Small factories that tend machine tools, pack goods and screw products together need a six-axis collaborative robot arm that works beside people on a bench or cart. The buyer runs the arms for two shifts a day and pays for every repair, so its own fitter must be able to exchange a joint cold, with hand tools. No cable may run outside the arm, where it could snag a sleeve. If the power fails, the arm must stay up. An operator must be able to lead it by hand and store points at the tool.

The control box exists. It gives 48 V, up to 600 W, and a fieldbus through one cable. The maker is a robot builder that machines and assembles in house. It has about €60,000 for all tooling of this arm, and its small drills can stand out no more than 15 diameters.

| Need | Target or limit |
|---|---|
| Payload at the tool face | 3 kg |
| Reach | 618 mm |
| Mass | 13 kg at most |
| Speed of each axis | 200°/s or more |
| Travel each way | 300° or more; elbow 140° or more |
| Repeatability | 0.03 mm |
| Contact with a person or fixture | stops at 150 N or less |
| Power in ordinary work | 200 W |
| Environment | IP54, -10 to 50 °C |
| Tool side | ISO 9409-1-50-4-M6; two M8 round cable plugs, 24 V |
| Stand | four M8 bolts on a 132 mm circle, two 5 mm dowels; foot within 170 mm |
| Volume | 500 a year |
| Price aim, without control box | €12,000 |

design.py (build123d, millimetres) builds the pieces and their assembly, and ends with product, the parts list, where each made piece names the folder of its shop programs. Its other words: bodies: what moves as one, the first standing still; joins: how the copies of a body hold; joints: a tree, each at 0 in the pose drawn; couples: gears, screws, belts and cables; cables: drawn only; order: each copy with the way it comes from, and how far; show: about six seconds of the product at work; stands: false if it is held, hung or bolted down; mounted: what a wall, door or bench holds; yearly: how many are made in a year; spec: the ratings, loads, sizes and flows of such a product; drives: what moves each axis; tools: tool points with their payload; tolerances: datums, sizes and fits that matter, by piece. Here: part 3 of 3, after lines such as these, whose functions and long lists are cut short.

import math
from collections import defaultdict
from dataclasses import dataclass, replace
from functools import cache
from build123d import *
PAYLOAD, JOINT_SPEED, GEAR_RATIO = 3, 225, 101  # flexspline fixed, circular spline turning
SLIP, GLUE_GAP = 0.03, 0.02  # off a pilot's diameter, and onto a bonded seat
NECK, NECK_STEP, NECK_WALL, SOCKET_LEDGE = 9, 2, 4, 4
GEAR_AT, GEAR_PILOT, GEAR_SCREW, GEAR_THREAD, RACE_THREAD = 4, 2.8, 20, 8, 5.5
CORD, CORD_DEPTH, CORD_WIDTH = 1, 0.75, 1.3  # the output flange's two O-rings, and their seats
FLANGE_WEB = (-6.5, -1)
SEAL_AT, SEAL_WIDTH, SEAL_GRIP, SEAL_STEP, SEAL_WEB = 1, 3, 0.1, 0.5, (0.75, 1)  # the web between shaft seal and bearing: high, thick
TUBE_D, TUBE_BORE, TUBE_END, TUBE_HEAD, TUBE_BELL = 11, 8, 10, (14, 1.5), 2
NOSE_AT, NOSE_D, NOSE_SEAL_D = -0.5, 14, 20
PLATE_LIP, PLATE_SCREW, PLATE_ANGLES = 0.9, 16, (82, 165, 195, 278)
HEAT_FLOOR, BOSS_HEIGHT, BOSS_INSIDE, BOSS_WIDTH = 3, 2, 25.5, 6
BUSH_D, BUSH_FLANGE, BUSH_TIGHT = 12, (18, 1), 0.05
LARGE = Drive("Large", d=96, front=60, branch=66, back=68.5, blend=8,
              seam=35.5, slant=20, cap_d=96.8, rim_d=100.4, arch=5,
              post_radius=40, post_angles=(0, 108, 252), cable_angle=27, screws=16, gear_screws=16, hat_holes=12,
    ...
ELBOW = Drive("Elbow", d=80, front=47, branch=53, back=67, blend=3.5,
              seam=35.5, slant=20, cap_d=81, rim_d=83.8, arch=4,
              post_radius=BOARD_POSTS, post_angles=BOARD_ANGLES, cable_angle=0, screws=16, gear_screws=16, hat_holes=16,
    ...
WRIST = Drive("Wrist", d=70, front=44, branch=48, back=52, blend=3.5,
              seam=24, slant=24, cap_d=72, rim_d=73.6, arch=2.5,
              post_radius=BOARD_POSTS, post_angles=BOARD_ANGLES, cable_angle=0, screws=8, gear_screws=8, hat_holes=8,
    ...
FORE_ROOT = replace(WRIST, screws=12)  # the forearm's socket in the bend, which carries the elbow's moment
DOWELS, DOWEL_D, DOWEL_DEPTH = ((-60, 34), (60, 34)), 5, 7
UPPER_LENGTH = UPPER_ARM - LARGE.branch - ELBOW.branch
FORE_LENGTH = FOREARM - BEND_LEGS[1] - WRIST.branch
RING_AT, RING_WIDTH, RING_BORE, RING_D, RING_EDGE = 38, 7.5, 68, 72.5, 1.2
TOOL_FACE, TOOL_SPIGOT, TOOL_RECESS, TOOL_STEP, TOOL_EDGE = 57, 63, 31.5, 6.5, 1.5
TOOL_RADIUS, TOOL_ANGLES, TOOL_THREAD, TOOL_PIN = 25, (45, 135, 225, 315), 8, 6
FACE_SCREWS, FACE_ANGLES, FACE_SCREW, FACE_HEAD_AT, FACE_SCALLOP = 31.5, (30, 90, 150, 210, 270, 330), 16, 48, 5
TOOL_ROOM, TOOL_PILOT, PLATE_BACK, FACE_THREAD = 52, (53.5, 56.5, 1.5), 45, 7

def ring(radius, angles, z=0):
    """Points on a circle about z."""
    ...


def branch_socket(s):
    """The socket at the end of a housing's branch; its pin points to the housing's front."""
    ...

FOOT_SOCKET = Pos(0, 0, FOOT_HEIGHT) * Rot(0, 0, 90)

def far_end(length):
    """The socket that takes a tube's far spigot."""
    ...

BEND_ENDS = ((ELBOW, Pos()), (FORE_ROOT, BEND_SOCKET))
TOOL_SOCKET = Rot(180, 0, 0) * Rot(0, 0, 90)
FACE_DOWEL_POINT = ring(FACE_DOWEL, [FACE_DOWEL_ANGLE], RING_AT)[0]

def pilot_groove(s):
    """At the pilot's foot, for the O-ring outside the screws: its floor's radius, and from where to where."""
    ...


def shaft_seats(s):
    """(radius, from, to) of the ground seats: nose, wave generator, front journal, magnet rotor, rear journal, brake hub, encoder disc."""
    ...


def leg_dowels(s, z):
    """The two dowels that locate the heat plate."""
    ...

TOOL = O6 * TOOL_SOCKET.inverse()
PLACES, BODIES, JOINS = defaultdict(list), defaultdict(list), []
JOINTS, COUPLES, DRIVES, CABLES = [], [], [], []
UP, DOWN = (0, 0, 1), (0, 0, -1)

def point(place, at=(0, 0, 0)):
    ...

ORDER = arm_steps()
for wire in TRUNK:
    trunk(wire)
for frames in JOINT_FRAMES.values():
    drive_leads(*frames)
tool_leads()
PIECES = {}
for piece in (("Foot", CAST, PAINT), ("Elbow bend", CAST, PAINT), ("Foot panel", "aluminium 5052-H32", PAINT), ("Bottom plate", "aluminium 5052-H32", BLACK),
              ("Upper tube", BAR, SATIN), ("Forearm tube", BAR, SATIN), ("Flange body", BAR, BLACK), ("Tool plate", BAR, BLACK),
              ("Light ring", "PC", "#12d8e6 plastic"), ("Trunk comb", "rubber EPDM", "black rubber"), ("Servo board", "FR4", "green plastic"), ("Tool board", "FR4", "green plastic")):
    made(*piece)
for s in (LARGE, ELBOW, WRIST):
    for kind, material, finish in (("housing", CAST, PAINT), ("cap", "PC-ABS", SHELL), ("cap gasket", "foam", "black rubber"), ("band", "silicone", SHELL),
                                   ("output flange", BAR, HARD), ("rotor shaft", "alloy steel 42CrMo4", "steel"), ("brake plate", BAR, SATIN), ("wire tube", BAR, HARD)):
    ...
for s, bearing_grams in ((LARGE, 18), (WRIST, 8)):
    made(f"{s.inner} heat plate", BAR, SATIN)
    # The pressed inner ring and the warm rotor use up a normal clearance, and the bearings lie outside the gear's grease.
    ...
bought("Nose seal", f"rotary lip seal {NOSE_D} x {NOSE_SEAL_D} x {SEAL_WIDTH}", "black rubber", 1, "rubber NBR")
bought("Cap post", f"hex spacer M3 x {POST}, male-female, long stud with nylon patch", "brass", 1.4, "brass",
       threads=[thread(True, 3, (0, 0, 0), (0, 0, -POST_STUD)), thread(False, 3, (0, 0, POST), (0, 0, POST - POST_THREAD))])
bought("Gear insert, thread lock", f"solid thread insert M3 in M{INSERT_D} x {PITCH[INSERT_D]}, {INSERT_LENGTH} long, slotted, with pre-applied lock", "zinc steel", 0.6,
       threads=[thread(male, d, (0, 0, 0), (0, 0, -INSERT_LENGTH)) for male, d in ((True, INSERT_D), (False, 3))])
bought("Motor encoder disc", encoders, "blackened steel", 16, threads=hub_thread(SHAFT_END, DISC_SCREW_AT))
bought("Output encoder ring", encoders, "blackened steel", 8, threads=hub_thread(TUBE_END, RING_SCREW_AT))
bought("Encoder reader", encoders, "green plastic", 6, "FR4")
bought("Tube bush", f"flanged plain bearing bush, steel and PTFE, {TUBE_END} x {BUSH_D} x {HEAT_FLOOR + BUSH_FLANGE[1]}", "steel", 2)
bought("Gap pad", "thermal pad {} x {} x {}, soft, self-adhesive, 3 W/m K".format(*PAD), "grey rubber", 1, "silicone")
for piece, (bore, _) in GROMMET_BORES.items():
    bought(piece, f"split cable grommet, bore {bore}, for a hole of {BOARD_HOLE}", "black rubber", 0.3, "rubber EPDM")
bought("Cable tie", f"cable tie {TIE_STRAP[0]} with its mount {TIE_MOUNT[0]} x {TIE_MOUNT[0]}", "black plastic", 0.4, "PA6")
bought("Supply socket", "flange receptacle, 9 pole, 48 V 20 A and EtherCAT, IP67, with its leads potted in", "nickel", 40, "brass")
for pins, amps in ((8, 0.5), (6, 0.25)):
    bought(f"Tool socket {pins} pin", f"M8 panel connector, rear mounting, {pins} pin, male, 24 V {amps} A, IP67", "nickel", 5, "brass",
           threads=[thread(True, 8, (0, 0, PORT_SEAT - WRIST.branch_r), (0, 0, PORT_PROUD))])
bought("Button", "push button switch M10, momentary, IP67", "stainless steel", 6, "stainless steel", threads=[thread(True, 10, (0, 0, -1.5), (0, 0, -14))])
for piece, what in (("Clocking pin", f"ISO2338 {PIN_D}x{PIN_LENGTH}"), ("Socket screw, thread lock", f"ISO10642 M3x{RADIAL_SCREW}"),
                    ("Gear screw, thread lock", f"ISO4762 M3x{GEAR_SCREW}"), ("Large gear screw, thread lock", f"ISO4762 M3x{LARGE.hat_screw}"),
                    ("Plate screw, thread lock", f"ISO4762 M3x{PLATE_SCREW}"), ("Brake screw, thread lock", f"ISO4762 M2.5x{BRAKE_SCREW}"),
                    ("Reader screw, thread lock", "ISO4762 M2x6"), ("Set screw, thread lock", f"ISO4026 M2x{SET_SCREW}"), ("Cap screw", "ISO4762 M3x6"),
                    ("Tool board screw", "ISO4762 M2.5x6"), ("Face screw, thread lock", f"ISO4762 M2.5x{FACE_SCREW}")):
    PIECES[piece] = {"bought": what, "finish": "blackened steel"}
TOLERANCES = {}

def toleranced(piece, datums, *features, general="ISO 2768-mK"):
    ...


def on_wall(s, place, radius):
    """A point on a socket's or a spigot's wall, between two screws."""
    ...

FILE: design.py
def socket_fit(s, place):
    """H6 on a spigot of js6, which is drawn 0.02 smaller, for 0.01 to 0.05 of play."""
    return {"at": on_wall(s, place, s.socket_r), "size": "H6"}


def spigot_fit(s, place):
    return {"at": on_wall(s, place, s.spigot_r), "size": "js6"}


def socket_datums(s, place):
    return point(place, (0, s.socket_r - SOCKET_LEDGE / 2, -NECK)), on_wall(s, place, s.socket_r)


def fit(r, z, size, **more):
    """A round face about the piece's axis."""
    return {"at": list(ring(r, [100], z)[0]), "size": size, **more}


def dowel_fits(points):
    return [{"at": list(at), "size": "H7", "position": 0.02} for at in points]


toleranced("Foot", socket_datums(LARGE, FOOT_SOCKET), socket_fit(LARGE, FOOT_SOCKET), *({"at": [*at, DOWEL_DEPTH / 2], "size": "H7"} for at in DOWELS))
toleranced("Elbow bend", socket_datums(ELBOW, Pos()), *(socket_fit(s, place) for s, place in BEND_ENDS))
for piece, low, high, length in (("Upper tube", LARGE, ELBOW, UPPER_LENGTH), ("Forearm tube", FORE_ROOT, WRIST, FORE_LENGTH)):
    toleranced(piece, [(low.socket_r + 1.5, 0, 0), on_wall(low, Pos(), low.spigot_r)], spigot_fit(low, Pos()), spigot_fit(high, far_end(length)))
dowel_x, dowel_y, _ = FACE_DOWEL_POINT
toleranced("Flange body", socket_datums(WRIST, TOOL_SOCKET), socket_fit(WRIST, TOOL_SOCKET), *dowel_fits([(dowel_x, dowel_y, RING_AT - 1)]),
           fit((TOOL_PILOT[1] - SLIP) / 2, RING_AT + 0.6, "js7", position=0.03))
toleranced("Light ring", [(RING_BORE / 2 + 0.5, 0, RING_AT), (RING_BORE / 2, 0, RING_AT + 3)], fit(RING_BORE / 2, RING_AT + 3, "H11"))
toleranced("Tool plate", ring(FACE_SCREWS - 2, FACE_ANGLES[:1], RING_AT) + ring(TOOL_PILOT[1] / 2, FACE_ANGLES[:1], RING_AT + 1),
           {"at": [TOOL_RECESS / 2, 0, TOOL_FACE - 3], "size": "H7"}, {"at": [TOOL_RADIUS, 0, TOOL_FACE - 3], "size": "H7", "position": 0.05},
           fit(TOOL_SPIGOT / 2, TOOL_FACE - 4, "h8", position=0.03), {"at": list(ring(TOOL_PILOT[1] / 2, FACE_ANGLES[:1], RING_AT + 1)[0]), "size": "H7"},
           fit(RING_BORE / 2 - 0.05, PLATE_BACK + 0.25, "h9"), *dowel_fits([(dowel_x, dowel_y, RING_AT + 1)]), general="ISO 2768-fH")
for s in (LARGE, ELBOW, WRIST):
    gear_bore, collar = [s.bore_r, 0, s.race_at + 5], [0, (s.stator_d - SLIP) / 2, s.plate_at - 2]
    toleranced(f"{s.name} housing", [(s.spline_d / 2 - 5, 0, s.gear_seat), gear_bore], {"at": gear_bore, "size": "H7"},
               {"at": [0, 0, s.front_bearing + 2], "size": "JS7", "position": 0.02, "ra": 0.8}, {"at": [0, 0, s.stack_at + 4], "size": "H7", "position": 0.02},
               {"at": [0, s.lip_r, s.front_bearing], "place": 0.04}, {"at": [0, s.bore_r - 1, s.plate_at], "place": 0.04}, socket_fit(s, branch_socket(s)),
               fit(s.output_seal_r, SEAL_AT + 1.5, "H8", position=0.03, ra=1.6), fit(s.seal_r, s.seal_floor - 1, "H8", position=0.03, ra=1.6))
    toleranced(f"{s.name} brake plate", [(0, s.bore_r - 1.5, s.plate_at), collar], {"at": collar, "size": "js6"},
               {"at": [0, 0, s.rear_bearing + 2], "size": "H6", "position": 0.03, "ra": 0.8}, {"at": [0, s.lip_r + 0.5, s.plate_at + PLATE_LIP], "place": 0.04},
               {"at": [0, s.bearing_d / 2 + 2, s.brake_at], "place": 0.04}, *dowel_fits(leg_dowels(s, s.heat_at - 1)))
    toleranced(f"{s.name} rotor shaft", [(s.rotor_r - 0.8, 0, s.web_end), (s.journal / 2, 0, s.web_end - 2)], {"at": [s.rotor_r - 0.8, 0, s.rear_bearing], "place": 0.04},
               *({"at": [r, 0, z1 - 0.8], "size": "js6", "ra": 0.4} for r, _, z1 in shaft_seats(s)))
    spigot = on_wall(s, Pos(), s.spigot_r)
    toleranced(f"{s.name} output flange", [(s.spline_d / 2 - 1, 0, GEAR_AT), spigot], {"at": spigot, "size": "js6", "ra": 0.4},
               fit(s.spline_d / 2, GEAR_AT + 2, "H7", position=0.04), fit(pilot_groove(s)[0], GEAR_AT + CORD_WIDTH / 2, "H9", ra=1.6),
               {"at": [s.face_ring_r - CORD / 2, 0, GEAR_AT - CORD_DEPTH], "place": 0.04, "ra": 1.6}, fit(s.face_ring_r, GEAR_AT - CORD_DEPTH / 2, "H11"),
               fit(NOSE_SEAL_D / 2, FLANGE_WEB[1] + 1.5, "H8", position=0.03, ra=1.6), fit(TUBE_D / 2, sum(FLANGE_WEB) / 2, "H7", position=0.04))
    bonded = fit((TUBE_D - SLIP) / 2, -sum(FLANGE_WEB) / 2, "js7")
    toleranced(f"{s.name} wire tube", [(TUBE_HEAD[0] / 2 - 0.7, 0, -FLANGE_WEB[0]), bonded["at"]], bonded,
               fit((TUBE_END - SLIP) / 2, -s.heat_at, "js7", position=0.08, ra=0.8))
for s in (LARGE, WRIST):
    toleranced(f"{s.inner} heat plate", [(BUSH_D, 0, 0), (BUSH_D / 2, 0, HEAT_FLOOR / 2)], {"at": [0, 0, HEAT_FLOOR / 2], "size": "H7"}, *dowel_fits(leg_dowels(s, 1)))

CONTACT_FORCE = 150

product = {
    "name": "Six-axis collaborative robot arm, 3 kg, 618 mm",
    "yearly": 500,
    "pieces": PIECES,
    "bodies": dict(BODIES),
    "joins": JOINS,
    "joints": JOINTS,
    "couples": COUPLES,
    "drives": DRIVES,
    "tools": [{"on": "Tool plate-1", "at": point(TOOL, (0, 0, TOOL_FACE)), "payload_kg": PAYLOAD}],
    # Rails, all from the control box's 48 V, 600 W supply, through the supply socket and from board to board; the minus is common:
    #   Motor rail, 12.5 A, behind the box's contactor: each servo board's bridge feeds its motor by the motor lead (15 A peak at J1 and J2,
    #         8 A at J3, 4 A at the wrists) through a keyed 20 A plug. The trunk has a housed, keyed and latched two-pole plug of that series at each end.
    #         Braking energy goes back along it to the box, whose 4700 uF and chopper (on at 54 V, 4 ohm, 100 W) lie on the arm's side of the contactor.
    #   Safe rail, 0.3 A, fused at 1 A, behind two safety relays in series: it alone feeds each bridge's 12 V gate supply and, by the brake switch
    #         and the brake lead, each 24 V coil. The coils pull in one after another at half duty (7 W), and are held at a quarter (1.8 W).
    #   Logic rail, 0.7 A, fused at 1 A, always on: 3.3 V, 0.4 A is made of it on each servo board, for controller, bus chip and, by the encoders' lead,
    #         the reader; and on the tool board 5 V, 0.7 A for the lamps and for the 3.3 V of its controller, which reads the buttons.
    #         A converter of its own gives the tool sockets 24 V, 0.75 A, each through an electronic fuse (0.6 and 0.3 A) that is off until the controller closes it.
    #   The 48 V is extra-low voltage; no mains enters the arm, and the supply socket's shell earths the foot.
    #   Stop: the button is on the pendant. The drives brake for at most 0.5 s; then the relays open the safe rail and the contactor the motor rail.
    #         Nothing feeds the safe rail from the motors, so the gates go off and all brakes fall in, whatever controller or switch has failed.
    #         Encoders, bus and tool stay alive.
    "cables": CABLES,
    "order": ORDER,
    "show": [
        {"move": {"J1": -50, "J2": 53, "J3": 8, "J4": -29, "J6": 180}, "seconds": 1.3},
        {"move": {"J2": 68, "J3": 22, "J4": 0}, "seconds": 0.5},
        {"move": {"J2": 53, "J3": 8, "J4": -29}, "seconds": 0.5},
        {"move": {"J1": 0, "J2": 45, "J3": -20, "J4": -65, "J5": -80}, "seconds": 0.8},
        {"move": {"J1": 50, "J2": 66, "J3": -16, "J4": -40, "J5": 0}, "seconds": 0.8},
        {"move": {"J2": 77, "J3": 2, "J4": -11, "J6": -180}, "seconds": 1.7, "steady": True},
        {"move": {"J1": 0, "J2": 0, "J3": 0, "J4": 0, "J6": 0}, "seconds": 1.3}],
    "tolerances": TOLERANCES,
    "stands": False,
    "mounted": ["Foot-1"],
    "spec": {"grams": 13000, "volts": 48, "watts": 200, "ip": 54, "celsius": [-10, 50], "mates": [["Tool plate-1", "PCD 50"], ["Foot-1", "PCD 132"]],
             "loads": [{"on": "Tool plate-1", "newtons": CONTACT_FORCE, "way": list(toward)} for toward in (DOWN, (0, 1, 0))]},
}
